**Background**
We sell science kits to toy and museum shops. Children ask for a robot that does something their other toys cannot, and parents want one that is built, not just unpacked. This kit is a motorised gecko that the buyer builds and that then walks up a window by itself.

**Goals**
- Climb clean, upright glass at 4 mm/s or more, and come off by hand without damage.
- Tail sways in time with the walk. The mouth opens by hand, and the tongue can be drawn out and stays where it is left.
- The works stay visible once the body is closed.
- A child of eight builds it with one small screwdriver, without glue or soldering.

**Constraints**
- Volume: 60,000 a year.
- Supply: one AAA cell (LR03, 1.5 V, up to 10.5 mm across and 44.5 mm long), about 0.6 W while walking, and at least half an hour of climbing per cell.
- Size: within 200 mm long, 110 mm wide and 80 mm high, in any position.
- Mass: no more than 120 g with the cell.
- Use: indoors, on windows and mirrors. A child will hold a foot still with the motor on; nothing may break or become too hot to touch.
- Safety: the toy standards EN 71 and IEC 62115. The cell is reached only with a tool, no fastener comes loose when it is changed, and a reversed cell does nothing.
- Cost matters: this is a middle-priced toy.
- Maker: a toy manufacturer with its own moulding shop and toolroom. Regular suppliers cover pressings, castings, turned and milled parts, wire goods, rubber, printed prototypes, small motors, electrical parts and fasteners.

**Design reasoning**

**What the glass asks for**

At the 120 g limit the gecko weighs 1.2 N, which is little. Letting go is harder than holding on. A suction cup 28.4 mm across has 633 mm² of area, so at a third of an atmosphere it holds about 21 N. Two such cups need 43 N to pull off. The cranks I can afford give about 12 N between them, and any pull on one pair also pulls on the pair that should hold.

A vacuum pump would solve the release, but it needs hoses to four moving legs, timed valves and a share of 0.6 W. I choose plain silicone cups, each with a vent that opens when its leg pulls.

**A foot that lets go when pulled**

Each leg hangs on a valve inside the foot. A spring presses the valve's O-ring onto a flat seat round a 1.6 mm vent. The spring gives 0.2 N/mm and is compressed from 12.6 to 6.8 mm, so it holds with 5.8 × 0.2 = 1.2 N. I estimate that a landing cup lies flat under 0.2 N, so a new pair should grip before the old pair is pulled open. The valve lifts 1 mm and the cup fills with air.

The pull is not central: along the gecko, the body's middle is 37 mm from the foot. With a friction of 0.35, a stem sliding in plain bores 19 mm apart would jam, as friction would reach 2 × 0.35 × 37/19 = 1.4 times the pull. The foot bears it on two cones of 12 degrees, 19 mm apart, which part as the valve lifts. Friction still counts. I estimate release at 1.2 N with a friction of 0.2 and at 2.3 N with 0.35. The valve is therefore acetal, running against ABS; the upper cone still runs ABS on ABS.

**Legs that keep the cups parallel**

With one crank and a sliding guide 16.8 mm away, a throw of 4.6 mm would tilt the foot by up to asin(4.6/16.8) = 16 degrees. One edge of the cup would then stand 8 mm off the glass. So each leg hangs on two equal cranks, 16.8 mm apart, and moves without tilting. If only one were driven, the linkage could flip at its dead points twice a turn. One thin gear therefore ties both together.

Each crank is a single acetal moulding: gear, flange, journal disc and hollow pin. The 13.7 mm disc runs directly in the body wall, so there are no bearings to buy. Two split pins click each leg on.

**One motor in a body 29 mm wide**

The cell lies along the belly. Across the body, its 50.8 mm holder plus two skins and the legs would make the gecko about 119 mm wide, over the limit.

The space inside the walls is 26.8 mm wide. A 130-size motor is 25 mm long and leaves under 2 mm for gears. An N20-size motor is 15 mm long and fits across the body beside them.

The spur train is 34/7 × 34/8 × 33/8 × 24/10 = 204 to 1. The motor runs at about 4,900 rpm under load, so the cranks turn at 24 rpm. At 0.5 mN m and an assumed efficiency of 55 %, they get 0.5 × 204 × 0.55 = 56 mN m, and 163 at stall. I estimate that releasing the feet takes 50 mN m for a moment, or 90 with sticky valves, when the motor slows but has reserve. A worm stage would be smaller, but at perhaps 35 % overall it leaves only 36 mN m.

**Surviving a held foot**

At stall, one leg can take everything. The output pinion then carries 163/2.4 = 68 N mm at a radius of 2.5 mm, or 27 N on a tooth. With a face of 2.7 mm, module 0.5 and a form factor near 0.37, that is about 55 MPa; acetal bears about 65 when cool, and less when warm. But the 163 has every loss taken off, and two of the five meshes lie beyond this pinion. With the losses shared evenly, its teeth see 55/0.55^0.4 = 70 MPa. The slow gears already have 25-degree teeth with round roots. As there is no slip clutch, the output pinion and the thin gears and cranks after it must also get wider faces or coarser teeth before release, sized for warm acetal.

The drive reaches the left side through two steel shafts with 1.5 mm square ends. If a left leg takes the whole stall, a square sees 163/(0.208 × 1.5³) = 232 MPa in torsion. That calls for hardened steel: 23MnB4, tempered to grade 8.8, yields at about 0.58 × 640 = 370 MPa in shear.

**A tail that bends upward**

A spinning bent wire is the simplest way to wag a tail. This tail curves up, though, and the wire's end stands 24 mm off its axis, so it cannot spin inside. Instead a crown gear's pin, at a throw of 1.6 mm, rocks a hairpin that pivots 5.4 mm away: asin(1.6/5.4) = 17 degrees each way. The 1 mm stainless wire swings the hinged segments.

**Head, mouth and tongue**

The jaw swings on the hubs of two grip discs. Two spring arms of the head bar rub on the tongue's guide and hold the jaw at any angle, with a groove for the shut position. The tongue has two spring fingers of its own. Nothing in the head is powered, so no lead or shaft crosses the neck.

**Sixty thousand kits**

At this volume the shaped plastic pieces are injection moulded, with draft and walls mostly near 1.3 mm. ABS serves for skins and frames, translucent blue for the body so that the gears show. Gears, cranks and leg pins are acetal, the eyes polycarbonate. The cups are pressed in silicone. The shafts are cold headed, the tail wire bent, the springs coiled and the contacts stamped. Motor, switch, fuse, capacitor, O-rings, axles, screws and nut are bought.

**Wiring and the cell**

Three leads join contacts, switch, fuse and motor in one battery unit, which arrives soldered. Forks on its holder keep the leads off the gears, and no lead crosses a joint. Ribs beside the plus contact stop a reversed cell 0.5 mm short of it. The cover's M2 screw has a 1.5 mm waist that turns in a 1.7 mm hole, so it stays with the cover.

**Building it**

The right half takes axles, cranks, gears and gear plate, then tail wire and shafts. The left half takes its own gears and the battery unit. Jigs hold the cranks in time, the left ones half a turn from the right, while the halves close and the squared shafts enter. Back plate, head, neck, tail and feet follow. The cell is changed through the belly. The leg pins lock behind square ledges, so the legs are not meant to come off again.

**Where it stands against the brief**

Three things are not yet in the model: the thermal cut-out, the stronger slow gears and the building jigs.

- *Climbing at 4 mm/s: met by estimate on a fresh cell, not shown on a worn one, to be tested.* The cranks offer 4 × 4.6 = 18.4 mm a turn, or 7.4 mm/s. With left and right legs in step, the two holding cups would sit side by side and resist pitching poorly. I would expect the body to pitch about 9 degrees and pull the rear cups with only 1.0 N, less than their valves need. It would gain at most 3 mm a turn, about 1.2 mm/s. The left cranks therefore stand half a turn from the right ones, and a front foot holds together with the rear foot across from it. I then expect 13 to 15 mm a turn. At 24 rpm that is at least 13 × 24/60 = 5.2 mm/s, with peaks near 100 mN m. At 1.2 V, though, the same load leaves 16.7 rpm, or 13 × 16.7/60 = 3.6 mm/s. The cell's voltage after half an hour has to be worked out from its discharge curve. If the speed falls short, the motor must be stronger, with teeth, shafts and cut-out sized for it; faster gearing alone would reach only about 17 rpm at 1.2 V. Both timings must be tried on glass before the jigs are made.
- *Coming off by hand: to be tested.* The vents should open at 1.2 to 2.3 N a foot.
- *Tail, mouth and tongue: met in the layout;* their feel is to be tested.
- *Visible works: met,* through the translucent body.
- *Building by a child: to be tested.* No glue or soldering is needed, but there are many small press fits. The crank jigs go beyond the one screwdriver, so they must be designed for a child and packed in the kit, if the buyer agrees.
- *Size: met.* It is 178 × 95 × 68.5 mm, about 185 long with the tongue out and 73 high at the top of a step.
- *Mass: met by estimate,* about 100 g.
- *Power and running time: 0.6 W met by calculation, time to be tested.* At 0.4 A, some 0.6 Ah from the cell gives 1.5 hours.
- *Held foot: missed on heat and, by calculation, on the output pinion's teeth; shafts met by calculation; the cranks' square sockets, the legs and feet to be tested.* Stall current is 1.5/(1.25 + 0.3) = 0.97 A, so a fuse that holds 0.5 A may trip late or not at all. I estimate 74 °C at the motor, inside the body. Before release, a thermal cut-out on the motor's can must therefore join the fuse, and open before anything a child can reach is too hot to touch. Its opening temperature and its place have to be worked out: only some 2 mm lie between the can and the front wall, and two leads run there. The cut-out is to be tried with a foot held.
- *Cell access and reversed cell: met in the layout.* The toy standards as a whole are to be tested.
- *Volume: met by the choice of processes. Cost: not costed.* The many moulds are the main risk.

design.py (build123d, millimetres) builds the pieces and their assembly, and ends with product, the parts list, where each made piece names the folder of its shop programs. Its other words: bodies: what moves as one, the first standing still; joins: how the copies of a body hold; joints: a tree, each at 0 in the pose drawn; flexible: thin and springy; stops: copies that meet at the end of a range; loops: pins that close a linkage; couples: gears, screws, belts and cables; followers: pushed along until they touch; springs: their two ends; cables: drawn only; order: each copy with the way it comes from, and how far; show: about six seconds of the product at work; stands: false if it is held, hung or bolted down; limbs: a latch, tab or flap that bends as part of its piece; yearly: how many are made in a year; spec: the ratings, loads, sizes and flows of such a product; drives: what moves each axis; balances: it walks, flies, swims or balances. Part 1 of 3:

FILE: design.py
"""Wall-climbing gecko robot kit: one motor, eight cranks, four legs with vented suction cups."""

import math
from bisect import bisect
from functools import cache
from itertools import accumulate

from build123d import *

# The snout points to -x and the left side is -y. A place in the side of the body is (x, z); a depth is counted outward from the middle plane.


def polar(length, angle, start=(0, 0)):
    return start[0] + length * math.cos(math.radians(angle)), start[1] + length * math.sin(math.radians(angle))


def heading(a, b):
    return math.degrees(math.atan2(b[1] - a[1], b[0] - a[0]))


def ahead(place):
    """The twin of a place behind the middle of the gearbox."""
    return -place[0], place[1]


def centres(*counts):
    """The distance between two gears with so many teeth."""
    return MODULE * sum(counts) / 2


def apex(a, b, from_a, from_b):
    """The place at those distances from a and b, to the right of the way from a to b."""
    base = math.dist(a, b)
    return polar(from_a, heading(a, b) - math.degrees(math.acos((from_a ** 2 + base ** 2 - from_b ** 2) / (2 * from_a * base))), a)


# Mouldings
WALL = 1.3
DRAFT, FINE = 0.7, 0.55  # degrees; FINE on posts, pegs and their holes
GRIP, WIDE_GRIP, CRUSH = 0.04, 0.08, 0.09  # so much larger than its hole is a shaft, a wide seat, and a peg over its crush ribs
BEAD = 0.09  # the ring that locks a wide seat; low enough to strip from the mould
PLAY, LEAD_IN = 0.2, 0.3  # of a moulded journal
SCREW_D, SCREW_L, SCREW_HEAD, PILOT, SCREW_HOLE, SCREW_BOSS = 2.2, 6.5, 4.2, 1.7, 2.4, 4.5  # tapping screw 2.2 x 6.5

# Gear train: motor, two double gears, the output gear, thin gears, cranks; 204 to 1; teeth and journals are greased
MODULE, BACKLASH = 0.5, 0.1
PRESSURE, SHIFT = 20, 0.3
SLOW_PRESSURE, SLOW_SHIFT = 25, 0.2  # stouter teeth from the output gear's pinion on; they bear the stalled motor on one leg
MOTOR_TEETH, WHEEL_TEETH, PINION_TEETH, LAST_TEETH, OUTPUT_TEETH = 7, 34, 8, 33, 10
THIN_TEETH, CRANK_TEETH, TALL_TEETH, CROWN_TEETH = 22, 24, 16, 16
RATIO = WHEEL_TEETH / MOTOR_TEETH * WHEEL_TEETH / PINION_TEETH * LAST_TEETH / PINION_TEETH * CRANK_TEETH / OUTPUT_TEETH
THIN_Z, LEG_LEAN, THROW = 24.4, 30, 4.6
SPREAD = 12 * 360 / (THIN_TEETH + CRANK_TEETH)  # between a leg's cranks, seen from their thin gear: both pins then point the same way
RISE = 60 / (OUTPUT_TEETH + THIN_TEETH)  # of the output gear over the thin gears: front and rear are then half a turn apart
THIN = (polar(centres(OUTPUT_TEETH, THIN_TEETH), RISE)[0], THIN_Z)
UPPER, LOWER = (polar(centres(THIN_TEETH, CRANK_TEETH), LEG_LEAN + way * SPREAD / 2, THIN) for way in (1, -1))
FIRST, LAST = ahead(UPPER), (0, THIN_Z + THIN[0] * math.tan(math.radians(RISE)))
MIDDLE = apex(LAST, FIRST, centres(LAST_TEETH, PINION_TEETH), centres(WHEEL_TEETH, PINION_TEETH))
MOTOR = (FIRST[0] - centres(MOTOR_TEETH, WHEEL_TEETH), FIRST[1])
WHEEL_T, PINION_T, LAST_T, GEAR_BORE, MOTOR_PINION_T, MOTOR_PINION_TIP = 1.1, 1.5, 1.3, 2.1, 1.5, 0.7
WHEEL_ROOM = MODULE * (WHEEL_TEETH + 2 - 2 * SHIFT) + 0.6  # across
FIRST_Y, MIDDLE_Y, LAST_Y, TEETH_Y = 6.2, 7.5, 8.8, 10.3  # depth of each wheel's inner face
THIN_T, THIN_POST, THIN_BORE, THIN_CORE, THIN_CORE_DEPTH, THIN_RIB = 2.7, 3.4, 3.55, 1.6, 3, (6.2, 7.1)
SHAFT_D, SHAFT_L, SQUARE, SQUARE_L = 2, 27.6, 1.5, 4.9
AXLE_L, AXLE_BOSS, MIDDLE_AXLE_Y, LAST_AXLE_Y, AXLE_FIT = 8, 4.2, 5.9, 6.2, 0.03  # ISO 2338 pins 2 x 8, trapped between blind holes: so tight in the right half, and so free in its gear plate
TALL_Y, TALL_FACE, TALL_L, TALL_HUB = 7, 4.2, 11.7, 4
WHEEL_GATE, TALL_GATE, GATE_WELL, GATE_SINK = 4, 2.2, 1.6, 0.5  # radii of the gates; each one's stub stays in a well, below the running face

# Cranks and leg pins
CRANK_T, FLANGE_D, FLANGE_T, DISC_D, DISC_T, DISH = 2.8, 14.8, 0.8, 13.7, 1.7, 0.7
CRANK_HUB, CRANK_HUB_L, CRANK_CORE, CRANK_CORE_DEPTH, HUB_SOCKET = 4.4, 1.4, 8.6, 3.6, 7
STUB_D, STUB_BORE, STUB_FLAT, PIN_Y, PIN_REACH, LEDGE_Y = 4.3, 2.7, 1, 20.8, 7.2, 14.55
PIN_HEAD, PIN_HEAD_T, PIN_TAB = 7, 1.4, 3.8
PIN_SLIT, PIN_SLIT_ROOT, BARB = 0.6, 0.3, 0.45  # the prong is strained 1.9 % as its hook goes in

# Body: x, half width, belly, back, drop of the back at the side, corner
TRUNK = [(-32, 14.7, 13.6, 43.6, 5.5, 4.2), (-28, 14.7, 13.6, 44.9, 5.5, 3.4), (-22, 14.7, 13.6, 46.4, 5.5, 2.2), (-15, 14.7, 13.6, 47.4, 5.5, 2), (-7, 14.7, 13.6, 47.8, 5.5, 2),
         (0, 14.7, 13.6, 47.5, 5.5, 2), (8, 14.7, 13.6, 46.2, 5.5, 2), (16, 14.7, 13.6, 43.9, 5.5, 2), (24, 14.5, 13.6, 40.6, 5.4, 2.2), (30, 14, 13.6, 37.6, 5.2, 2.7), (37, 13.2, 13.8, 33.4, 4.9, 3.5)]
CHEST = [(-30.6, 8), (-30.6, 39), (-29, 42.8), (-26.9, 45.2), (-22, 50)]  # front wall; it leans back under the collar of the head
BODY_END, KEEL = 35.4, 0.02
HOUSING_Y, HOUSING_FLOOR, HOUSING_D = 15, 14, 15.3
NECK_SCREW, RUMP_SCREW, SCREW_TUBE, SCREW_SEAT, NECK_TUBE_L, NECK_LUG_T = (-41, 37.8), (28.6, 31.6), 6.6, 2.1, 7, 2
STRAP_W, STRAP_T = 5.8, 1.05  # hangs from the head, and is clamped between the halves by the neck screw
PLATE_SCREWS = [(-26.6, 27.8), (23.4, 29.8)]
DOWELS, DOWEL_D = [(-28.4, 19), (29.3, 16.6)], 1.8
PLATE_DOWELS = [(0, 35.4), (20.4, 33.9)]  # they place the left gear plate
WIRE_RIBS = [(27.9, 22, 29.6), (31.3, 17, 30.4)]  # x, from z, to z
BUMPS = [[(-24.6, 1.4), (-21.6, 3.2), (-16.8, 1.7)], [(-8.7, 1.6), (-5, 3.7), (4.8, 0.9)], [(12.3, 0.9), (16.3, 2.8), (23, 0.6)]]  # six-sided scales that show through the back plate
BUMP_H, BUMP_BEVEL = 1.7, 0.5

# Back plate: half of its outline, its windows, and its spikes as (y, front foot, tip, rear foot, height of the tip)
BACK_T, BACK_GAP, BACK_CREASE, BACK_BEVEL = 1.3, 0.3, 11.7, 0.4
BACK = [(-16.4, 0), (-16.4, 2.1), (-25.7, 6.3), (-28.9, 13), (-28.5, 14.3), (-17, 14), (-14.4, 11.8), (-9.4, 11.5), (-7.8, 12.3), (-5.8, 14.4), (4, 14.4), (11.2, 6.3), (14.3, 5.9),
        (18.2, 11), (22.7, 10.6), (26.1, 6.3), (34.1, 4.7), (34.6, 2.5), (30.6, 0.8), (30.6, 0)]
BACK_WINDOWS = [[(-9, 1.9), (-5, 4.1), (5.1, 1.2)], [(12, 1.2), (16.3, 3.2), (23.3, 0.9)]]
SPIKES = [(6.5, -16.6, -9.6, -6.4, 52.1), (4.4, 4.2, 11, 13.4, 49.5), (3.2, 22, 28.4, 30.6, 42.8)]
BACK_PEGS, BACK_PEG_D = [(-20.5, 8, 3.6), (20.5, 6.5, 2.3)], 3  # x, y, length under the back

# Inner gear plates
PLATE_T, RIGHT_PLATE_Y, SKIRT_Y, LEFT_PLATE_Y, LEFT_SCREW_Y, PLATE_TOP = 1.2, 4.9, 7.5, 7.1, 6.3, 40.2
SHELF_Z = MIDDLE[1] - WHEEL_ROOM / 2  # under the wheels of the double gears

# Battery unit
CELL_D, CELL_L, CELL_Z = 10.3, 44.3, 19.7  # AAA (LR03), 10.5 x 44.5 at most
BAY_W, BAY_L, HOLDER_WALL, HOLDER_Z = 10.9, 48.4, 1.2, 14.4
HOLDER_HALF, HOLDER_END = BAY_W / 2 + HOLDER_WALL, BAY_L / 2 + HOLDER_WALL
CONTACT_T, CONTACT_W, CONTACT_R, CONTACT_TAG, CONTACT_Z, LEAD_D = 0.2, 4.5, 0.4, 5, HOLDER_Z + 0.5, 0.9
SPRING_D, SPRING_WIRE, SPRING_COILS, SPRING_FREE = 3.4, 0.3, 5, 7.2  # 1.4 N on the shortest cell, 2 on the longest
MOTOR_D, MOTOR_FLATS, MOTOR_L, MOTOR_Y, MOTOR_NOSE, MOTOR_NOSE_L, MOTOR_SHAFT = 12, 10, 15, 5.1, 5, 0.8, 1  # can size N20
MOTOR_TAGS, TAG_OFFSET, TAG_W, FUSE = 3.6, 1.5, 1.2, (3.2, 2.5, 1)
LEAD_FORKS, LEAD_Y, LEAD_Z = (-17, 2.6, 12.5), 3.9, 27.8  # they hold the leads on top of the trough, away from the gears
GUARD_W, GUARD_PROUD, SIGN_X, SIGN_L = 1.1, 0.5, 17, 3.6  # beside the plus contact: a reversed cell's flat end stops on them
SWITCH_L, SWITCH_W, SWITCH_H, SWITCH_TRAVEL, SWITCH_PITCH, SWITCH_X, SWITCH_Z = 8.5, 3.7, 3.5, 2, 2.5, -7.3, 14.7
SWITCH_Y, SWITCH_OUT = HOLDER_HALF + SWITCH_W / 2, HOLDER_HALF + SWITCH_W
COVER_L, COVER_Z, COVER_T, COVER_TABS = 54, 13.1, 1.2, (-8, 9.5)
LUG_X, LUG_Y, LUG_Z, LUG_W, LUG_T = 1.8, 9.1, 14.6, 5, 1
NUT_AF, NUT_T = 4, 1.6  # ISO 4032 M2
CAPTIVE_L, CAPTIVE_PITCH, WAIST_D, WAIST_L, LUG_HOLE = 4, 0.4, 1.5, 1.8, 1.7  # the M2 cover screw is driven once through the lug, and then turns in it on its waist
NUT_Z = LUG_Z + 2 * LUG_T
HATCH_Y = HOLDER_HALF + 0.15

# Legs and feet; the origin lies on the glass under the foot
FOOT_X, FOOT_Y = 37.1, 31.5
LINK_Y, LINK_T, EYE_OD = 16, 4.6, 8.6
TOWER = [(6.6, 21.2), (7.2, 24.8), (7.3, 29.8), (7.2, 31.2), (6.6, 34.4), (5.3, 35.6)]  # radius, z
ARM_RIDGE = TOWER[2][1]
ARM = [(19.9, 18, 82, 26, 31), (20.7, 21.2, 74, 25.7, 33.2), (22.5, 25.4, 58, 26.2, 34.7), (25.5, 28.8, 39, 26, 35.1), (29.1, 30.6, 18, 24.9, 34.7), (32.4, 31.1, 8, 24.2, 34.1)]  # x, depth, heading, underside, top
ARM_W, SOCKET_D, SOCKET_TOP = 6.4, 10.8, 33.5
NOTCH, NOTCH_DEPTH = [(-3.3, 7.5), (-1.4, 2.2), (1.4, 2.2), (3.3, 7.5)], 0.9
CASTLE_TEETH, CASTLE_H = 10, 0.6
COLLAR_Z, COLLAR_D, COLLAR_BEAD_Z, STEM_TOP, STEM_KEY = 20.1, 14, 28, 30.3, 1.2
TOES, RING_D, RING_W, RING_Z, RING_T, TOE_R, TOE_W, TOE_L = 5, 31.8, 2.6, 2, 1.8, 14.4, 5.6, 6.4
RIB_TOP, RIB_UNDER, RIB_Y, RIB_T, RIB_TURN = [(6.2, 9.2), (9.8, 8.1), (12.6, 5.4)], [(11, 3.9), (8.9, 5.7), (6.2, 6.4)], 2.2, 1.05, 6
HUB_Z, HUB_FLOOR, HUB_TOP, HUB_R, HUB_BORE = 3.9, 5.3, 16.2, 7.5, 10.6
CUP_D, CUP_NECK, CUP_HEAD, CUP_RIM, CUP_BORE = 28.4, 6.4, 9.2, 1.1, 3.4

# Vent valve. A spring holds it shut with 1.2 N, and a landing cup lies flat under 0.2 N: so the standing pair is pulled open only once the other pair grips.
# The foot's bending moment, 37 mm times that pull, is borne on two cones 19 mm apart. They part as the valve lifts, and their slope offsets the friction:
# a foot lets go at 1.2 N with a friction of 0.2, and at 2.3 N with 0.35; the cranks then need 0.05 and 0.09 N m, with their journals
CONE, CONE_PLAY, LIFT = 12, 0.1, 1  # degrees to the axis; on the radius
SEAT_Z, SEAT_CONE_D, VENT_D, SPIGOT_D = 7.25, 6.6, 1.6, 3.6
SEAL_BORE, SEAL_CORD, SEAL_H, NOSE_D = 2, 1, 0.9, 2.1  # O-ring 2 x 1, squeezed by a tenth
VALVE_Z, VALVE_T, VALVE_KEY, STEM_D, STEM_FLAT, STEM_PLAY = SEAT_Z + SEAL_H, 1.45, 1.3, 4.9, 2.15, 0.35
VALVE_TOP = VALVE_Z + VALVE_T
GUIDE_D, GUIDE_TIP_D, GUIDE_CONE_L, GUIDE_END, SLEEVE_BEAD_Z = 8, 7, 2, STEM_TOP - STEM_KEY - 0.3, 13
VALVE_SPRING_D, VALVE_SPRING_WIRE, VALVE_SPRING_COILS, VALVE_SPRING_L, VALVE_SPRING_FREE = 6.4, 0.4, 5, 6.8, 12.6  # 0.2 N/mm

# Head: x, half width, base line, crest, fullness (2 is an ellipse)
HEAD = [(-26, 14.8, 36, 44.9, 2.2), (-31, 14.4, 36.2, 48.6, 2.2), (-35, 13.9, 37, 53.4, 2.3), (-39, 13.9, 39, 57.3, 2.4), (-43, 14.5, 41.6, 60.2, 2.5), (-47, 15.3, 44.6, 62.5, 2.7), (-51, 16.4, 46.8, 64, 2.9),
        (-55, 17.8, 47.8, 65, 3), (-59, 19, 48, 65.4, 2.9), (-63, 19, 47.8, 65, 2.7), (-67, 17.6, 47.8, 63.6, 2.5), (-72, 15.4, 47.6, 60.9, 2.4), (-77, 13, 46.8, 58.8, 2.5), (-81, 10.9, 46.2, 57.8, 2.6), (-85, 8.5, 46.4, 56.8, 2.7)]
NECK = [(-30, 14.6, 39.2, 13.6, 6), (-34, 14.2, 39.8, 13.9, 5.2), (-37, 14.1, 41.2, 15.4, 4.4), (-41, 14.3, 43.6, 19.8, 3.5), (-45, 14.9, 46.6, 25, 2.9), (-49, 15.8, 49, 28.8, 2.6), (-53, 16.8, 50.6, 31.2, 2.5)]
JAW = [(-48.5, 13.6, 51, 31.6, 2.2), (-52, 13.9, 51, 33, 2.2), (-55, 14.4, 51.4, 34.8, 2.2), (-57.5, 16.4, 51.5, 35.4, 2.3), (-60, 18.2, 51.5, 35.2, 2.3), (-63, 18.5, 51.5, 36.5, 2.3), (-67, 17.2, 51.5, 38.1, 2.3),
       (-72, 15, 51.3, 39.9, 2.4), (-77, 12.7, 50.6, 41.1, 2.5), (-81, 10.6, 50.2, 41.7, 2.6), (-85, 8.1, 50.4, 42.4, 2.7)]
HEAD_NOSE, JAW_NOSE, NECK_FRONT = 5.7, 4.9, -51.6
COLLAR = [(-24, 48.6), (-27.2, 45.4), (-29.4, 43), (-30.7, 39.6), (-31, 37.7)]
LIP = [COLLAR[-1], (-35, 38.6), (-42, 42.5), (-47, 46.6), (-53, 49.3), (-58, 49.9), (-62, 49.3), (-69, 50.2), (-75, 49), (-81.5, 47.5), (-87, 48.2), (-90.5, 49.4), (-94, 50.8)]
NOSTRIL, NOSTRIL_TURN = (-86.3, 4.8), 42
HEAD_PEG, HEAD_PEG_D, SADDLE_Y = (-36, 10.8), 2.4, 2.7
CROWN_POST, POST_D, RING_OD, LATTICE_PEG_D = -63.4, 4.8, 8.4, 2.4
CHEVRON = [(-46.9, 0), (-49.7, 5.4), (-47.7, 5.9), (-44.4, 0)]  # slot in the head, and the lattice's rib in it
PIVOT, JAW_OPEN, EAR_Y, EAR_T = (-53, 51.2), 19, 11, 1.4
THROAT, THROAT_STEP = [(-55, 54), (-60.2, 30)], 0.3  # the seam between chin and throat
# The head bar's two spring arms rest in grooves of the tongue guide and keep the jaw shut. As it opens they ride out of them and press with 1 N each:
# 7 N mm of friction then hold the jaw, whose weight asks 1
BRAKE_Y, BRAKE_T, BRAKE_REACH, BRAKE_PRESS = 6.9, 1.4, 12.4, 0.3
BAR_LOW, BAR_HIGH, BAR_COLLAR = -1, 1.5, 5.8
GRIP_D, GRIP_Y, GRIP_T, GRIP_YAW, GRIP_HUB, BAR_D, BAR_PIN, BAR_PIN_END = 12, 18.4, 2.4, 12, 4.4, 4.4, 2.4, 6.4
EYE, EYE_YAW, EYE_D, PUPIL_D, EYE_SEAT = (-73, 13.4, 60.3), 45, 12.4, 9.8, 3.4
EGG = [(0.8, 0.1, -0.1, 7.1, 7.1), (1.6, 0.6, -0.7, 8.3, 8.4), (3.4, 1.2, -1.5, 9.2, 9.6), (6, 1.4, -2, 9, 9.9), (9, 1.5, -2.3, 7.9, 9.4), (12, 1.5, -2.4, 5.7, 8), (13.9, 1.5, -2.4, 3, 6.2),
       (14.4, 1.5, -2.4, 1.4, 4.8)]  # eye socket: behind the eye's centre, toward the cheek, up, half width, half height
EYE_PEG, EYE_PEG_END, BARREL_R, BARREL_L = (-63.4, 7), 59.6, 7.2, 8.4
TONGUE_W, TONGUE_T, TONGUE_L, TONGUE_R, TONGUE_CURL, TONGUE_SLOPE, TONGUE_OUT = 8, 1.4, 27, 10.5, 69, 7, 16
TONGUE_AT = (-73.2, 47.2)  # it lies as near the shut lips as it can
FINGER_L, FINGER_W, FINGER_SLOT, FINGER_BARB, FINGER_BARB_L, FINGER_PRESS = 10, 1.4, 0.9, 0.6, 1.4, 0.25  # two spring fingers press with 0.7 N each
GUIDE_LEDGE, GUIDE_FRONT, GUIDE_REAR, GUIDE_SEAT, GUIDE_LEDGE_Z, GUIDE_WALL_Z, GUIDE_TOP, GUIDE_HALF = -68.7, -66.4, -45.1, 43, 44.6, 48.6, 56.5, 6.2
GUIDE_X, GUIDE_PEG_Y, GUIDE_FLOOR_T, GUIDE_FLOOR_END, GUIDE_CHEEK_L = -60.5, 3, 1.1, -53, 5

# Skull lattice: the part seen from above, the bands seen from the side, and the windows
LATTICE_T, LATTICE_SPLIT, LATTICE_MARGIN = 1.2, 8, 0.8
LATTICE_TOP = [(-74.2, 0), (-73, 2.5), (-69, 1.7), (-66.3, 1.7), (-64, 2.5), (-61.5, 4.3), (-59.9, 6.8), (-59.3, 9.8), (-57, 10.2), (-48.4, 8.5), (-42.2, 6.8), (-36.5, 5), (-33.8, 3), (-33.2, 0)]
LATTICE_SIDE = [(-58, 68), (-57.8, 62), (-56.8, 57), (-53, 52), (-53, 37), (-31.7, 37), (-31.7, 42.3), (-35.1, 43.9), (-39.9, 47.3), (-43.3, 51.8), (-45.8, 57.2), (-47.5, 60.6), (-48.6, 68)]
LATTICE_MIDDLE_WINDOWS = [[(-61, 0), (-56.8, 5.6), (-53.9, 0)], [(-50.9, 0), (-54, 6.2), (-50.3, 5.9), (-47.3, 0)]]
LATTICE_WINDOWS = [[(-43.2, 1), (-44.9, 4.6), (-36.2, 3), (-35.3, 0.9)], [(-56, 11.6), (-52.6, 11), (-54.7, 15.8)], [(-50.6, 10.7), (-49.2, 14.2), (-52.4, 15.4)]]

# Tail: rows as for the body
TAIL = [(35, 13.4, 13.8, 33.5, 4.9, 3.5), (41, 13.1, 14, 31.2, 4.8, 3.5), (46, 12.5, 14.6, 30.4, 4.5, 3.5), (51, 11.5, 15.9, 31.2, 4.1, 3.4), (56, 10.3, 18, 33.6, 3.7, 3.2), (61, 9.1, 21.3, 37.2, 3.3, 3),
        (66, 7.9, 26.4, 41, 2.9, 2.8), (71, 6.7, 33.3, 44.3, 2.4, 2.4), (76, 5.7, 39.3, 47, 1.8, 1.8), (81, 4.7, 43.8, 48.8, 1.2, 1.2), (85, 3.9, 46.3, 49.6, 0.8, 0.8), (86.6, 3.3, 47.2, 49.5, 0.5, 0.5), (87.3, 2.3, 47.9, 49.1, 0.3, 0.3)]
TAIL_PITCH, TAIL_GAP, TAIL_WALL, TAIL_RELIEF, TIP_ROOM_END = 10.3, 1.2, 1.2, 5.5, 78
TAIL_WALLS = [(1.2, 1.6), (1.3, 1.9), (1.7, 1.7), (2.8, 1.5)]  # floor and roof of each piece, measured upright
HINGE_BACK, HINGE_D, HINGE_LUG_W, HINGE_PLAY = 3.6, 1.8, 3.6, 0.1
HINGE_LUG_T, HINGE_BARB = 0.9, 0.35  # the lugs are strained 2 % at most as they click in
SCALE_T, SCALE_PEG_D, SCALE_PEG_BACK = 1.4, 1.6, 6.3
SCALES = [[(36.7, 2.1), (38.3, 3.2), (42.6, 3.6), (45.6, 2.1)], [(47, 2), (48.6, 3.4), (55.4, 1.7)], [(57.9, 2.4), (65.6, 0.9)]]
WING, WING_WINDOW, WING_T = [(39, 3), (40.3, 10.7), (43, 10.3), (44.4, 3)], [(40.4, 5.2), (40.8, 8), (42.2, 8), (42.5, 5.2)], 1
FINS = [(49, 3), (50.9, 7.8), (53.9, 6.8), (54.4, 1.6)]

# Tail drive: the crown gear's pin rocks the bent wire, and the wire sweeps the segments
WIRE_D, WIRE_SLOPE, WIRE_DROP, WIRE_BEND_R, WIRE_END_PLAY = 1, 10, 5.4, 1.6, 0.3
CROWN_D, CROWN_BACK, CROWN_AXLE, CROWN_END, CROWN_THROW, CROWN_PIN, CROWN_PIN_END = 9.4, 5.9, 5.4, 10.6, 1.6, 2, 13.3
LEVER_AT, LEVER_L, LEVER_RETURN, WIRE_STRAIGHT, WIRE_R, WIRE_CURVE, WIRE_END = 11.4, 7.6, 4.3, 19.7, 27, 57, 14.2
CROWN_TURN, TALL_TURN = 4.5 * 360 / CROWN_TEETH, -WIRE_SLOPE

UP = (Align.CENTER, Align.CENTER, Align.MIN)
DOWN = (Align.CENTER, Align.CENTER, Align.MAX)
LEAN = math.tan(math.radians(DRAFT))


# ---------------------------------------------------------------- shapes that many pieces share

def side(place, depth):
    """The point at that depth on the left side."""
    return Vector(place[0], -depth, place[1])


def peg(root, tip, d, draft=DRAFT):
    """A round boss, peg or core pin, d across at its tip and wider toward its root."""
    run = Vector(tip) - Vector(root)
    at = Plane(Vector(root), z_dir=run)
    return Solid.make_cone(d / 2 + run.length * math.tan(math.radians(draft)), d / 2, run.length, at) if draft else Solid.make_cylinder(d / 2, run.length, at)


def post(root, tip, d):
    """A finely tapered post, or its hole, d across at its root."""
    return peg(root, tip, d - 2 * (Vector(tip) - Vector(root)).length * math.tan(math.radians(FINE)), FINE)


def pointed(root, tip, d):
    """A post with a lead-in."""
    blunt = post(root, tip, d)
    return blunt.chamfer(LEAD_IN, None, blunt.edges().filter_by(GeomType.CIRCLE).sort_by_distance(tip)[:1])


def funnel(mouth, toward, d, deep=LEAD_IN):
    """The lead-in of a hole that is d across."""
    return peg(mouth, Vector(mouth) + (Vector(toward) - Vector(mouth)).normalized() * deep, d, 45)


def ribbed(root, tip, d, draft=0, count=8):
    """A peg with crush ribs and a lead-in, for a hole that is d across at its root."""
    run = Vector(tip) - Vector(root)
    at, sections = Plane(Vector(root), z_dir=run), []
    for along, less in ((0, 0), (run.length - 0.3, 0), (run.length, 0.15)):
        r = (d + CRUSH) / 2 - along * math.tan(math.radians(draft)) - less
        sections.append(outline([polar(r - 0.16 * (k % 2), 180 * k / count) for k in range(2 * count)], at.offset(along)))
    return Solid.make_loft(sections, ruled=True)


def bead(r, z):
    """The ring round a seat of radius r about z, or its groove."""
    corners = [(u, 0, z + v) for u, v in both([(r - 0.3, 0.6), (r - 0.05, 0.6), (r + BEAD, 0.15)])]
    return Solid.revolve(Face(Wire.make_polygon(corners)), 360, Axis.Z)


def grown(points, by):
    """A polygon with every side moved outward."""
    way = math.copysign(1, sum(a[0] * b[1] - b[0] * a[1] for a, b in zip(points, points[1:] + points[:1])))
    out = []
    for a, b, c in zip(points[-1:] + points[:-1], points, points[1:] + points[:1]):
        p, q = polar(1, heading(a, b) - 90 * way), polar(1, heading(b, c) - 90 * way)
        reach = by / (1 + p[0] * q[0] + p[1] * q[1])
        out.append((b[0] + reach * (p[0] + q[0]), b[1] + reach * (p[1] + q[1])))
    return out


def outline(points, plane, corner=0):
    wire = Wire.make_polygon([(*p, 0) for p in points])
    return plane * (Face(wire).fillet_2d(corner, wire.vertices()).outer_wire() if corner else wire)


def slab(points, plane, start, end, draft=0, corner=0):
    """A polygon drawn at start along the plane's normal and pulled to end; it narrows by the draft on its way."""
    if not draft:
        return Solid.extrude(Face(outline(points, plane.offset(start), corner)), plane.z_dir * (end - start))
    near, far = ([plane.from_local_coords((*p, z)) for p in grown(points, -abs(z - start) * math.tan(math.radians(draft)))] for z in (start, end))
    sides = [[near[k - 1], near[k], far[k], far[k - 1]] for k in range(len(points))]
    return Solid(Shell([Face(Wire.make_polygon(corners)) for corners in (near, far, *sides)]))


def oblong(u0, u1, v0, v1):
    return [(u0, v0), (u1, v0), (u1, v1), (u0, v1)]


def both(half):
    """An outline from its half on one side of the first axis."""
    return half + [(u, -v) for u, v in half[::-1] if v]


def flipped(points):
    return [(u, -v) for u, v in points]


def blend(rows, places, at):
    """The row at a place between the given ones, on curves that never overshoot them."""
    steps = [b - a for a, b in zip(places, places[1:])]
    rates = [[(v - u) / h for u, v in zip(a, b)] for a, b, h in zip(rows, rows[1:], steps)]
    slopes = [rates[0], *([2 * p * q / (p + q) if p * q > 0 else 0 for p, q in zip(a, b)] for a, b in zip(rates, rates[1:])), rates[-1]]
    k = min(max(bisect(places, at) - 1, 0), len(steps) - 1)
    t, h = (at - places[k]) / steps[k], steps[k]
    return [(1 + 2 * t) * (1 - t) ** 2 * a + t * (1 - t) ** 2 * h * p + t * t * (3 - 2 * t) * b + t * t * (t - 1) * h * q for a, b, p, q in zip(rows[k], rows[k + 1], slopes[k], slopes[k + 1])]


def row_at(rows, x):
    return blend(rows, [r[0] for r in rows], x)


def even(rows, count):
    """Rows at even steps along the surface."""
    places = [0, *accumulate(math.hypot(b[0] - a[0], max(abs(v - u) for u, v in zip(a[1:4], b[1:4]))) for a, b in zip(rows, rows[1:]))]
    return [blend(rows, places, places[-1] * k / (count - 1)) for k in range(count)]


def stations(rows, start, end, count):
    return [row_at(rows, start + (end - start) * k / (count - 1)) for k in range(count)]


def back_z(rows, x, y):
    _, half, _, top, drop, _ = row_at(rows, x)
    return top - drop * (y / half) ** 2


def flank(x, half, belly, top, drop, corner, way):
    """Half a section of body or tail: a flat belly, an upright side and a crowned back, all with draft from the middle."""
    bend, y = (drop - KEEL * half) / half ** 2, half - corner
    shoulder = top - KEEL * y - bend * y * y
    edge = shoulder - (KEEL + 2 * bend * y) * corner
    foot = belly + KEEL * half
    runs = [[(0, belly), (y, belly + KEEL * y)], [(y, belly + KEEL * y), (half, foot), (half, foot + corner)], [(half, foot + corner), (half, edge - corner)],
            [(half, edge - corner), (half, edge), (y, shoulder)], [(y, shoulder), (y / 2, top - KEEL * y / 2), (0, top)]]
    return [(Edge.make_line if len(run) == 2 else Edge.make_bezier)(*(Vector(x, way * v, z) for v, z in run)) for run in runs]


def barrel(rows, ruled=False):
    """Body or tail, lofted through whole sections."""
    return Solid.make_loft([Wire(flank(*r, -1) + flank(*r, 1)) for r in rows], ruled)


def saddle(rows, start, end, lift, count=7):
    """All that lies under the crowned back, raised by lift: plates and scales are the skin between two of these."""
    wires = []
    for x, half, _, top, drop, _ in stations(rows, start, end, count):
        y, fall = 1.3 * half, 1.69 * drop
        a, b = Vector(x, -y, top + lift - fall), Vector(x, y, top + lift - fall)
        corners = [b, Vector(x, y, 0), Vector(x, -y, 0), a]
        wires.append(Wire([Edge.make_bezier(a, Vector(x, 0, top + lift + fall), b), *(Edge.make_line(p, q) for p, q in zip(corners, corners[1:]))]))
    return Solid.make_loft(wires)


def arch(x, half, base, crest, fullness):
    """A section of head, neck or jaw: a full arch over its base line, leaning in for draft."""
    high = crest - base
    lean = min(0.03 * abs(high), 0.6 * half)
    turns = [k * math.pi / 400 for k in range(401)]
    rise = [math.sin(t) ** (2 / fullness) if 0 < k < 400 else 0 for k, t in enumerate(turns)]
    fine = [Vector(x, (half - lean * r) * math.copysign(abs(math.cos(t)) ** (2 / fullness), math.cos(t)), base + high * r) for t, r in zip(turns, rise)]
    run = [0, *accumulate((b - a).length for a, b in zip(fine, fine[1:]))]
    spots = [(bisect(run, s := run[-1] * k / 12) - 1, s) for k in range(1, 12)]
    points = [fine[0], *(fine[i] + (fine[i + 1] - fine[i]) * ((s - run[i]) / (run[i + 1] - run[i])) for i, s in spots), fine[-1]]
    ways = [Vector(0, -lean, way * high).normalized() * (run[-1] / 12) for way in (1, -1)]
    return Wire([Edge.make_spline(points, ways, parameters=list(range(13)), scale=False), Edge.make_line(fine[-1], fine[0])])


def hull(rows, wall, nose=0, count=26):
    """Head, neck or jaw as a solid, wall inside its skin. The room inside runs past the base line and past open ends."""
    up, past, inner = math.copysign(1, rows[0][3] - rows[0][2]), 0.4 * max(wall, 0), []
    for k, (x, half, base, crest, fullness) in enumerate(rows):
        a, b = rows[max(k - 1, 0)], rows[min(k + 1, len(rows) - 1)]
        across, high = (wall * math.hypot(1, (b[i] - a[i]) / (b[0] - a[0])) for i in (1, 3))
        x += past * ((k == 0) - (k == len(rows) - 1 and not nose))
        inner.append((x, half - across, base - up * past, crest - up * high, fullness))
    if nose:
        x, half, base, crest, fullness = inner[-1]
        for f in (0.8, 0.7, 0.6, 0.5, 0.4, 0.3, 0.2, 0.1):
            out = (math.sqrt(1 - f * f) - math.sqrt(0.19)) / (1 - math.sqrt(0.19))
            inner.append((x - (nose - wall) * out, half * f / 0.9, base, base + (crest - base) * f / 0.9, fullness))
    return Solid.make_loft([arch(*r) for r in even(inner, count)])


@cache
def head_hull(wall):
    return hull(HEAD, wall, HEAD_NOSE, 30)


@cache
def neck_hull(wall):
    return hull(NECK, wall, count=12)


@cache
def jaw_hull(wall):
    return hull(JAW, wall, JAW_NOSE)


def under_lip(lift=0):
    """All that lies under the rim of the upper head."""
    collar, lip = ([Vector(x, -40, z + lift) for x, z in run] for run in (COLLAR, LIP))
    corners = [lip[-1], Vector(-140, -40, lip[-1].Z), Vector(-140, -40, -20), Vector(20, -40, -20), Vector(20, -40, collar[0].Z), collar[0]]
    rim = Wire([Edge.make_spline(collar), Edge.make_spline(lip), *(Edge.make_line(a, b) for a, b in zip(corners, corners[1:]))])
    return Solid.extrude(Face(rim), (0, 80, 0))


def teeth(count, shift, pressure=PRESSURE):
    """The outline of a spur gear with round roots, with a tooth on +x."""
    pitch, angle, involute = MODULE * count / 2, math.radians(pressure), lambda a: math.tan(a) - a
    base, root, tip = pitch * math.cos(angle), pitch - MODULE * (1.25 - shift), pitch + MODULE * (1 + shift)
    thick = (math.pi / 2 + 2 * shift * math.tan(angle) - BACKLASH / 2 / MODULE) / count + involute(angle)
    half = lambda r: math.degrees(thick - involute(math.acos(min(base / r, 1))))
    while tip * math.radians(2 * half(tip)) < 0.4 * MODULE:
        tip -= 0.01
    foot, edges = max(root + 0.3 * MODULE, base), []
    face = [foot, (foot + tip) / 2, tip]
    for k in range(count):
        at = lambda r, way, n=k: Vector(polar(r, n * 360 / count + way * half(r)))
        edges += [Edge.make_three_point_arc(*(at(r, -1) for r in face)), Edge.make_line(at(tip, -1), at(tip, 1)), Edge.make_three_point_arc(*(at(r, 1) for r in face[::-1])),
                  Edge.make_three_point_arc(at(foot, 1), at(root, 0, k + 0.5), at(foot, -1, k + 1))]
    return Face(Wire(edges))


def meshed(place, count, turn, other, other_count):
    """How the other gear stands when this one is turned so."""
    line = heading(place, other)
    return line + 180 + (180 - count * (turn - line)) / other_count


# x across the body, z down the slope toward the tail
CROWN_PLANE = Plane((UPPER[0], 0, UPPER[1]), x_dir=(0, 1, 0), z_dir=(polar(1, -WIRE_SLOPE)[0], 0, polar(1, -WIRE_SLOPE)[1]))
WIRE_PLANE = Plane(CROWN_PLANE.from_local_coords((0, -WIRE_DROP, LEVER_AT)), CROWN_PLANE.x_dir, CROWN_PLANE.z_dir)


# ---------------------------------------------------------------- body

CRANKS = [UPPER, ahead(UPPER), LOWER, ahead(LOWER)]


@cache
def trunk(wall):
    """The left half of the body with its crank housings, wall inside its skin; a room runs past the middle plane."""
    wires = []
    for x, half, belly, top, drop, corner in stations(TRUNK, TRUNK[0][0], TRUNK[-1][0], 16):
        high = wall * math.hypot(1, back_z(TRUNK, x + 0.5, 0) - back_z(TRUNK, x - 0.5, 0))
        edges = flank(x, half - wall, belly + wall, top - high, drop - 0.55 * wall, corner - 0.6 * wall, -1)
        rim = [Vector(x, 0, top - high), Vector(x, wall, top - high), Vector(x, wall, belly + wall), Vector(x, 0, belly + wall)]
        rim = rim if wall else rim[::3]
        wires.append(Wire(edges + [Edge.make_line(a, b) for a, b in zip(rim, rim[1:])]))
    ends = grown(CHEST + [(BODY_END, CHEST[-1][1]), (BODY_END, CHEST[0][1])], 2 * LEAN - wall)
    with BuildPart() as solid:
        add(Solid.make_loft(wires))
        add(slab(ends, Plane.XZ, -2, 18, DRAFT), mode=Mode.INTERSECT)
        for place in CRANKS:  # the lower housings start at the hatch, through which their cores leave
            start = 3 if place[1] > THIN_Z else HATCH_Y - wall
            add(peg(side(place, start), side(place, HOUSING_Y - (HOUSING_Y - HOUSING_FLOOR) * wall / WALL), HOUSING_D + 2.3 * (1 - wall / WALL)))
    return solid.part


def hatch(left):
    """The opening in the belly for the cover; on the left also for the switch and the cover's lug"""
    end, switch, lug = COVER_L / 2 + 0.25, SWITCH_L / 2 + 1.4, LUG_W / 2 + 0.3
    edge = [(-end, 1), (-end + 0.1, -HATCH_Y)]
    if left:
        edge += [(SWITCH_X - switch, -HATCH_Y), (SWITCH_X - switch + 0.1, -SWITCH_OUT - 0.25), (LUG_X - lug, -SWITCH_OUT - 0.25), (LUG_X - lug + 0.1, -LUG_Y - lug), (LUG_X + lug - 0.1, -LUG_Y - lug), (LUG_X + lug, -HATCH_Y)]
    return slab(edge + [(end - 0.1, -HATCH_Y), (end, 1)], Plane.XY, 10, LUG_Z + LUG_T)


def screw_well(place):
    return peg(side(place, 16), side(place, SCREW_SEAT), SCREW_HEAD + 0.2, FINE)


def strap_slot():
    x, z = NECK_SCREW
    return slab(oblong(x - 5, x + STRAP_W / 2 + 0.05, z - 6, z + 5), Plane.XZ, -1, STRAP_T)


def back_bump(bump):
    """The left half of a scale with a bevelled rim."""
    (front, _), (middle, wide), (rear, _) = bump
    slope, rim, wires = (back_z(TRUNK, rear, 0) - back_z(TRUNK, front, 0)) / (rear - front), back_z(TRUNK, middle, wide) + BUMP_H - BUMP_BEVEL, []
    for rise, less in ((-2.5, 0), (0, 0), (BUMP_BEVEL + 0.1, BUMP_BEVEL), (2, BUMP_BEVEL)):
        edge = grown(both(bump), -less)[len(bump):]
        wires.append(Wire.make_polygon([(x, y, rim + rise + slope * (x - middle)) for x, y in ((edge[0][0], 0), *edge, (edge[-1][0], 0))]))
    return Solid.make_loft(wires, ruled=True) & saddle(TRUNK, front - 1, rear + 1, BUMP_H)


def thin_core(place):
    """Cores a thin gear's post from outside."""
    return peg(side(place, HOUSING_Y), side(place, TRUNK[0][1] - THIN_CORE_DEPTH), THIN_CORE, FINE)


def wire_stop():
    """A rib under the back, just behind the wire's hairpin and clear of the crown gear's pin: it carries the wire when the gecko climbs"""
    near, low = LEVER_AT + WIRE_D / 2 + WIRE_END_PLAY, CROWN_THROW + CROWN_PIN / 2 + 0.3
    corners = [CROWN_PLANE.from_local_coords((0, t, s)) for s, t in oblong(near, near + 1.1, low, low + 7)]
    return slab(grown([(p.X, p.Z) for p in corners], HOUSING_Y * LEAN), Plane.XZ, HOUSING_Y, 0, DRAFT)


def body_half(left):
    """Drawn on the left side; the right half is mirrored at the end."""
    inside, plate_back = TRUNK[0][1] - WALL / 2, (LEFT_PLATE_Y if left else RIGHT_PLATE_Y) + PLATE_T
    with BuildPart() as half:
        add(trunk(0))
        for bump in BUMPS:
            add(back_bump(bump))
        add(trunk(WALL), mode=Mode.SUBTRACT)
        with BuildPart(mode=Mode.PRIVATE) as bosses:  # they grow from the side wall
            add(peg(side(RUMP_SCREW, 15), side(RUMP_SCREW, 0), SCREW_BOSS if left else SCREW_TUBE - 0.2))
            for place in PLATE_SCREWS:
                add(peg(side(place, 15), side(place, plate_back), SCREW_BOSS - 0.1))
            x, z = PLATE_SCREWS[0]
            add(slab(oblong(x - 4, x, z - 1.6, z + 1.6), Plane.XZ, 15, plate_back, DRAFT))
            if not left:  # a web ties the rear boss to the tube of the rump screw
                x, z = PLATE_SCREWS[1]
                add(slab(oblong(x + 1.4, x + 2.7, z - 0.3, z + 1.7), Plane.XZ, 15, plate_back, DRAFT))
            for place in DOWELS:
                add(peg(side(place, 15), side(place, 0), DOWEL_D + 1.9))
            for x, y, length in BACK_PEGS:
                top, half_width = back_z(TRUNK, x, y), BACK_PEG_D / 2 + 1.1
                add(slab(oblong(x - half_width, x + half_width, top - length, top + 2), Plane.XZ, 13.9, y - half_width, DRAFT))
            for x, low, high in WIRE_RIBS:
                add(slab(oblong(x - 0.7, x + 0.7, low, high), Plane.XZ, 15, 0, DRAFT))
            add(wire_stop())
        add(bosses.part & trunk(WALL / 2))
        thrust = TEETH_Y + THIN_T + 0.1
        with BuildSketch(Plane.XZ.offset(thrust)):  # a low rib round each thin gear
            with Locations(THIN, ahead(THIN)):
                Circle(THIN_RIB[1])
                Circle(THIN_RIB[0], mode=Mode.SUBTRACT)
            with Locations(*CRANKS):
                Circle(HOUSING_D / 2 + 0.3, mode=Mode.SUBTRACT)
        extrude(amount=inside - thrust)
        for place in (THIN, ahead(THIN)):
            add(peg(side(place, inside), side(place, thrust), THIN_POST + 1.6, 0))
            add(pointed(side(place, inside), side(place, HOLDER_HALF + 1 if left else TEETH_Y), THIN_POST + GRIP))
            add(thin_core(place), mode=Mode.SUBTRACT)
        if left:
            a, b, top = LUG_X - NUT_AF / 2 - 1.1, LUG_X + NUT_AF / 2 + 1, NUT_Z + NUT_T + 1.05
            nut = [(a, LUG_Z), (b + 1, LUG_Z), (b + 1, NUT_Z + 0.8), (b - 0.4, top), (a, top)]
            add(slab(grown(nut, 0.08), Plane.XZ, inside, HATCH_Y, DRAFT))
            stop = MOTOR[0] + 0.8, MOTOR[1]  # behind the motor's end cap; it keeps the pinion in mesh
            add(peg(side(stop, inside), side(stop, MOTOR_L - MOTOR_Y + 0.1), 2.2))
            stop = SWITCH_X, SWITCH_Z + 1  # keeps the switch in its pocket
            add(peg(side(stop, inside), side(stop, SWITCH_OUT + 0.1), 2.4))
            for place in PLATE_DOWELS:
                add(peg(side(place, inside), side(place, plate_back), DOWEL_D + 1.2))
                add(pointed(side(place, plate_back), side(place, LEFT_PLATE_Y + 0.1), DOWEL_D))
        else:
            for place, face, start in ((MIDDLE, MIDDLE_Y + WHEEL_T + PINION_T + 0.1, MIDDLE_AXLE_Y), (LAST, thrust, LAST_AXLE_Y)):
                add(peg(side(place, inside), side(place, face), AXLE_BOSS))
                add([peg(side(place, face), side(place, start + AXLE_L), SHAFT_D - AXLE_FIT, 0), funnel(side(place, face), side(place, inside), SHAFT_D - AXLE_FIT, 0.1)], mode=Mode.SUBTRACT)
        # lug that reaches into the neck
        lug = [(CHEST[0][0] + 0.8, NECK_SCREW[1] - 6), (CHEST[0][0] + 0.8, NECK_SCREW[1] + 2), (NECK_SCREW[0], NECK_SCREW[1] + 3), (NECK_SCREW[0], NECK_SCREW[1] - 3)]
        add(slab(lug, Plane.XZ, 0, NECK_LUG_T, DRAFT))
        add(peg(side(NECK_SCREW, 0), side(NECK_SCREW, NECK_TUBE_L), SCREW_TUBE - 0.1))
        add(hatch(left), mode=Mode.SUBTRACT)
        with BuildSketch(Plane.XZ.offset(HOUSING_FLOOR - 0.5)):
            with Locations(*CRANKS):
                Circle((DISC_D + PLAY) / 2)
        extrude(amount=3, mode=Mode.SUBTRACT)
        for place in PLATE_SCREWS:
            add(post(side(place, plate_back), side(place, (LEFT_SCREW_Y if left else RIGHT_PLATE_Y) + SCREW_L + 0.6), PILOT + 0.05), mode=Mode.SUBTRACT)
        for place in (NECK_SCREW, RUMP_SCREW):
            add(post(side(place, 0), side(place, SCREW_L - SCREW_SEAT + 1), PILOT + 0.05 if left else SCREW_HOLE), mode=Mode.SUBTRACT)
            if not left:
                add(screw_well(place), mode=Mode.SUBTRACT)
        for place in DOWELS:
            if left:
                add(post(side(place, 0), side(place, 3), DOWEL_D), mode=Mode.SUBTRACT)
            else:
                add(ribbed(side(place, 0), side(place, -2.6), DOWEL_D, FINE))
        add(peg(WIRE_PLANE.origin, WIRE_PLANE.from_local_coords((0, 0, WIRE_STRAIGHT)), WIRE_D + PLAY, 0), mode=Mode.SUBTRACT)
        for lug in hinge_lugs(0, BODY_END - 2):
            add(slab(grown(lug, 0.1), Plane.XZ, 0, HINGE_LUG_W / 2 + 0.1), mode=Mode.SUBTRACT)
        for x, y, length in BACK_PEGS:
            add(peg((x, -y, back_z(TRUNK, x, y) + 2), (x, -y, back_z(TRUNK, x, y) - length - 0.3), BACK_PEG_D, 0), mode=Mode.SUBTRACT)
        if left:
            flat, corner = NUT_AF / 2 + 0.05, (NUT_AF / 2 + 0.05) / math.cos(math.radians(30))
            hexagon = slab([(LUG_X - flat, 0), *(polar(corner, turn, (LUG_X, -LUG_Y)) for turn in (210, 270, 330)), (LUG_X + flat, 0)], Plane.XY, LUG_Z, NUT_Z + NUT_T + 1)
            add(slab(oblong(LUG_X - flat - 0.1, LUG_X + flat + 0.1, NUT_Z - 0.05, NUT_Z + NUT_T + 0.1), Plane.XZ, HATCH_Y, LUG_Y + corner + 0.1, FINE) & hexagon, mode=Mode.SUBTRACT)  # the nut slides in from inside
            add(slab(oblong(LUG_X - 1.15, LUG_X + 1.15, LUG_Z, NUT_Z + NUT_T + 2), Plane.XZ, HATCH_Y, LUG_Y + 1.15, FINE), mode=Mode.SUBTRACT)
        else:
            add(strap_slot(), mode=Mode.SUBTRACT)
            mirror(about=Plane.XZ, mode=Mode.REPLACE)
    return half.part


def make_body_left():
    return body_half(True)


def make_body_right():
    return body_half(False)


def spike(y, front, tip, rear, top):
    """A fin with a round tip, thick at its foot."""
    wires = []
    for across, share in ((-1.5, 0), (-0.45, 1), (0.45, 1), (1.5, 0)):
        a, b = (Vector(x, y + across, back_z(TRUNK, x, y + across) + BACK_GAP + BACK_T - 0.4) for x in (front, rear))
        foot = a.Z + (b.Z - a.Z) * (tip - front) / (rear - front)
        peak = Vector(tip, y + across, foot + (top + 0.7 - foot) * share + 0.15 * (1 - share))
        c, d, sunk = peak + (a - peak) * 0.22, peak + (b - peak) * 0.42, Vector(0, 0, -0.6)
        corners = [d, b, b + sunk, a + sunk, a, c]
        wires.append(Wire([Edge.make_bezier(c, peak, d), *(Edge.make_line(p, q) for p, q in zip(corners, corners[1:]))]))
    return Solid.make_loft(wires, ruled=True)


def back_saddle(lift):
    return saddle(TRUNK, TRUNK[0][0] + lift / 4, TRUNK[-1][0] - lift / 4, lift, 16)


def back_bevel(way, lift):
    """What is taken off a saddle outward of the crease, where the side lobes turn down."""
    wires, edge = [], max(y for _, y in BACK)
    for x, *_ in stations(TRUNK, BACK[3][0] - 1, BACK[11][0], 10):
        crease, low = (back_z(TRUNK, x, y) + lift - less for y, less in ((BACK_CREASE, 0), (edge, BACK_BEVEL)))
        fall = (crease - low) / (edge - BACK_CREASE)
        wires.append(Wire.make_polygon([(x, way * y, z) for y, z in ((BACK_CREASE - 1, crease + fall), (edge + 1, low - fall), (edge + 1, crease + fall))]))
    return Solid.make_loft(wires)

def make_back_plate():
    with BuildPart() as plate:
        with BuildSketch(Plane.XY.offset(30)):
            Polygon(*both(BACK)[::-1], align=None)
            fillet(vertices(), 0.6)
            for window in BACK_WINDOWS:
                Polygon(*both(window)[::-1], align=None, mode=Mode.SUBTRACT)
        extrude(amount=25)
        add(back_saddle(BACK_GAP + BACK_T), mode=Mode.INTERSECT)
        add([back_saddle(BACK_GAP) - [back_bevel(way, BACK_GAP) for way in (1, -1)], *(back_bevel(way, BACK_GAP + BACK_T) for way in (1, -1))], mode=Mode.SUBTRACT)
        add([peg(side(place, way * 3), side(place, way * HOUSING_Y), HOUSING_D + 2.4) for place in (UPPER, FIRST) for way in (1, -1)], mode=Mode.SUBTRACT)  # clear of the crank housings
        for way in (1, -1):
            for y, *shape in SPIKES:
                add(spike(way * y, *shape))
            for x, y, length in BACK_PEGS:
                top = back_z(TRUNK, x, y)
                add(ribbed((x, way * y, top + 3), (x, way * y, top - length), BACK_PEG_D) & back_saddle(2 * BACK_GAP))
                add((peg((x, way * y, top + 3), (x, way * y, top - 3), BACK_PEG_D + 1) & back_saddle(1.5 * BACK_GAP)) - back_saddle(0.03))  # the shoulder that it stops on
    return plate.part


def crown_bearing(depth):
    """Half of the crown gear's bearing, on a pillar from a gear plate."""
    near, far, high = CROWN_BACK + 0.3, CROWN_END - 1.1, CROWN_AXLE / 2 + 1.2
    corners = [CROWN_PLANE.from_local_coords((0, t, s)) for s, t in ((near, -high), (far, -high), (far, high), (near, high))]
    pillar = slab(grown([(p.X, p.Z) for p in corners], depth * LEAN), Plane.XZ, depth, 0, DRAFT)
    return pillar - peg(CROWN_PLANE.origin, CROWN_PLANE.from_local_coords((0, 0, CROWN_END)), CROWN_AXLE + PLAY, 0)


def hub_socket(place):
    """The inner journal of a lower crank."""
    mouth, floor = side(place, TEETH_Y - 0.1), side(place, TEETH_Y - CRANK_HUB_L - 0.1)
    return peg(mouth, floor, CRANK_HUB + PLAY, 0) + funnel(mouth, floor, CRANK_HUB + PLAY, 0.2)


def make_gear_plate_right():
    """Shuts the gears in, bears their axles, centres the motor's nose and carries the lower cranks' hubs."""
    back, reach, socket = RIGHT_PLATE_Y + PLATE_T, LOWER[0] + HUB_SOCKET / 2, TEETH_Y - CRANK_HUB_L - 0.1
    with BuildPart() as plate:
        with BuildSketch(Plane.XZ.offset(RIGHT_PLATE_Y)):
            Polygon((-28.8, SHELF_Z - PLATE_T), (25.6, SHELF_Z - PLATE_T), (25.6, 30), (23.4, 33.6), (21.5, 37.6), (13.6, PLATE_TOP), (-24.5, PLATE_TOP), (-28.8, 36), align=None)
            fillet(vertices().filter_by(lambda v: v.Y > SHELF_Z), 2)
        extrude(amount=PLATE_T)
        add(slab(oblong(-reach, LOWER[0] + 1.5, SHELF_Z - PLATE_T, SHELF_Z), Plane.XZ, RIGHT_PLATE_Y, SKIRT_Y + PLATE_T))
        with BuildSketch(Plane.XZ.offset(SKIRT_Y)):
            Polygon(*oblong(-reach - 0.3, reach + 0.3, LOWER[1] - HUB_SOCKET / 2 - 0.3, SHELF_Z - PLATE_T + 0.3), align=None)
            fillet(vertices().filter_by(lambda v: v.Y < LOWER[1]), HUB_SOCKET / 2)
        extrude(amount=PLATE_T)
        for place in (LOWER, ahead(LOWER)):
            add(peg(side(place, SKIRT_Y), side(place, TEETH_Y - 0.1), HUB_SOCKET, 0))
            add(hub_socket(place), mode=Mode.SUBTRACT)
        add(peg(side(MIDDLE, back), side(MIDDLE, MIDDLE_Y - 0.1), AXLE_BOSS, 0) - peg(side(FIRST, back), side(FIRST, TEETH_Y), WHEEL_ROOM, 0))
        add(peg(side(LAST, back), side(LAST, SKIRT_Y), AXLE_BOSS, 0) - peg(side(MIDDLE, MIDDLE_Y - 0.2), side(MIDDLE, TEETH_Y), WHEEL_ROOM, 0))
        for end in (1, -1):  # ribs beside the output gear's wheel keep the thin gears on their posts
            x = end * (THIN[0] + THIN_POST / 2 + 1)
            add(slab(oblong(x - 0.55, x + 0.55, THIN_Z - 2, THIN_Z + 0.4), Plane.XZ, SKIRT_Y + PLATE_T, TEETH_Y - 0.1, DRAFT))
        add(crown_bearing(RIGHT_PLATE_Y))
        with BuildSketch(Plane.XZ.offset(RIGHT_PLATE_Y)):
            with Locations(UPPER, *PLATE_SCREWS):
                Circle(SCREW_HOLE / 2)
            with Locations(FIRST):
                Circle(GEAR_BORE / 2)
            with Locations(MOTOR):
                Circle((MOTOR_NOSE + 0.05) / 2)
        extrude(amount=3, mode=Mode.SUBTRACT)
        with BuildSketch(Plane.XZ.offset(RIGHT_PLATE_Y)):  # the motor's can sits in it
            with Locations(MOTOR):
                add(can(PLAY))
        extrude(amount=MOTOR_Y - RIGHT_PLATE_Y, mode=Mode.SUBTRACT)
        add([funnel(side(place, mouth), side(place, back), d) for place, mouth, d in ((UPPER, RIGHT_PLATE_Y, SCREW_HOLE), (FIRST, RIGHT_PLATE_Y, GEAR_BORE), (MOTOR, MOTOR_Y, MOTOR_NOSE + 0.05))], mode=Mode.SUBTRACT)
        add([peg(side(place, socket), side(place, end - 0.1), SHAFT_D + AXLE_FIT, 0) for place, end in ((MIDDLE, MIDDLE_AXLE_Y), (LAST, LAST_AXLE_Y))], mode=Mode.SUBTRACT)
        add(funnel(side(MIDDLE, MIDDLE_Y - 0.1), side(MIDDLE, back), SHAFT_D + AXLE_FIT, 0.2), mode=Mode.SUBTRACT)
        add(slab(oblong(-0.9, 0.9, LAST[1], SHELF_Z + 1), Plane.XZ, MIDDLE_Y - 0.2, socket), mode=Mode.SUBTRACT)
        mirror(about=Plane.XZ, mode=Mode.REPLACE)
    return plate.part


def make_gear_plate_left():
    """Short, as the battery unit holds what lies below it; it dips under the motor to its front screw."""
    with BuildPart() as plate:
        with BuildSketch(Plane.XZ.offset(LEFT_PLATE_Y)):
            Polygon((-28.8, 25.6), (-19, 25.6), (-14, 28.3), (19, 28.3), (21, 27.1), (25.6, 27.1), (25.6, 30.6), (22.5, 33.5), (21.5, 37.6), (13.6, PLATE_TOP), (-13.9, PLATE_TOP), (-13.9, 32), (-16, 30.2), (-28.8, 30.2), align=None)
            fillet(vertices(), 1.2)
        extrude(amount=PLATE_T)
        for place in (UPPER, FIRST):
            add(peg(side(place, LEFT_PLATE_Y), side(place, TEETH_Y - CRANK_HUB_L - 0.1), CRANK_HUB + 0.4, 0))
        for place in PLATE_SCREWS:
            add(peg(side(place, LEFT_PLATE_Y), side(place, LEFT_SCREW_Y), SCREW_BOSS, 0))
        add(crown_bearing(LEFT_PLATE_Y))
        with BuildSketch(Plane.XZ.offset(LEFT_SCREW_Y)):
            with Locations(UPPER, FIRST, *PLATE_SCREWS):
                Circle(SCREW_HOLE / 2)
        extrude(amount=4, mode=Mode.SUBTRACT)
        add([funnel(side(place, LEFT_PLATE_Y), side(place, TEETH_Y), SCREW_HOLE) for place in (UPPER, FIRST)], mode=Mode.SUBTRACT)
        add([peg(side(place, TEETH_Y), side(place, LEFT_PLATE_Y), DOWEL_D + 0.05, 0) for place in PLATE_DOWELS], mode=Mode.SUBTRACT)
    return plate.part


# ---------------------------------------------------------------- gears; most stand on z = 0, and their z points outward

def flatted(d, flat):
    """A round with a flat on +y."""
    return Face(Wire.make_circle(d / 2)) & Pos(0, flat - d) * Face.make_rect(2 * d, 2 * d)


def hook_pocket():
    """Beside the stub's bore, toward the middle of the crank."""
    low, high, x = CRANK_CORE_DEPTH - 0.3, LEDGE_Y - TEETH_Y, THROW - BARB - 0.1
    return peg((x, 0, low), (x, 0, high), STUB_BORE, 0) & slab(oblong(0, x, -STUB_FLAT - 0.1, STUB_FLAT + 0.1), Plane.XY, low, high)


def make_crank():
    """Gear, flange, journal disc and hollow crank pin in one. The square in its hub ties left to right; a pocket in its back leaves a ledge for the leg pin's hook."""
    face, end, deep = CRANK_T + FLANGE_T + DISC_T, PIN_Y - TEETH_Y, SHAFT_L / 2 - TEETH_Y
    with BuildPart() as crank:
        extrude(teeth(CRANK_TEETH, SLOW_SHIFT, SLOW_PRESSURE), CRANK_T)
        with Locations((0, 0, CRANK_T)):
            Cylinder(FLANGE_D / 2, FLANGE_T, align=UP)
            Cylinder(DISC_D / 2, FLANGE_T + DISC_T, align=UP)
        chamfer(crank.edges().group_by(Axis.Z)[-1], LEAD_IN)
        Cylinder(CRANK_HUB / 2, CRANK_HUB_L, align=DOWN)
        chamfer(crank.edges().group_by(Axis.Z)[0], 0.15)
        with BuildSketch(Plane.XY.offset(face)):
            Circle(DISC_D / 2 - 0.9)
            Rectangle(DISC_D, 1, mode=Mode.SUBTRACT)
        extrude(amount=-DISH, mode=Mode.SUBTRACT)
        with Locations((THROW, 0, face - DISH)):
            Cylinder(STUB_D / 2, end - face + DISH, align=UP)
        chamfer(crank.edges().group_by(Axis.Z)[-1], LEAD_IN)
        with BuildSketch():
            Circle(CRANK_CORE / 2)
            Circle(CRANK_HUB / 2, mode=Mode.SUBTRACT)
        extrude(amount=CRANK_CORE_DEPTH, mode=Mode.SUBTRACT)
        add(hook_pocket(), mode=Mode.SUBTRACT)
        with BuildSketch(Plane.XY.offset(end)):
            with Locations((THROW, 0)):
                add(flatted(STUB_BORE, STUB_FLAT))
        extrude(amount=-PIN_REACH - 0.1, mode=Mode.SUBTRACT)
        mouth = SQUARE - GRIP + 2 * (deep + CRANK_HUB_L) * math.tan(math.radians(FINE))  # the taper grips only at the end of the shaft's way
        for wide, reach, taper in ((mouth, deep, FINE), (mouth + 2 * LEAD_IN, 2 * LEAD_IN - CRANK_HUB_L, 30)):
            add(slab(oblong(-wide / 2, wide / 2, -wide / 2, wide / 2), Plane.XY, -CRANK_HUB_L, reach, taper), mode=Mode.SUBTRACT)
    return crank.part
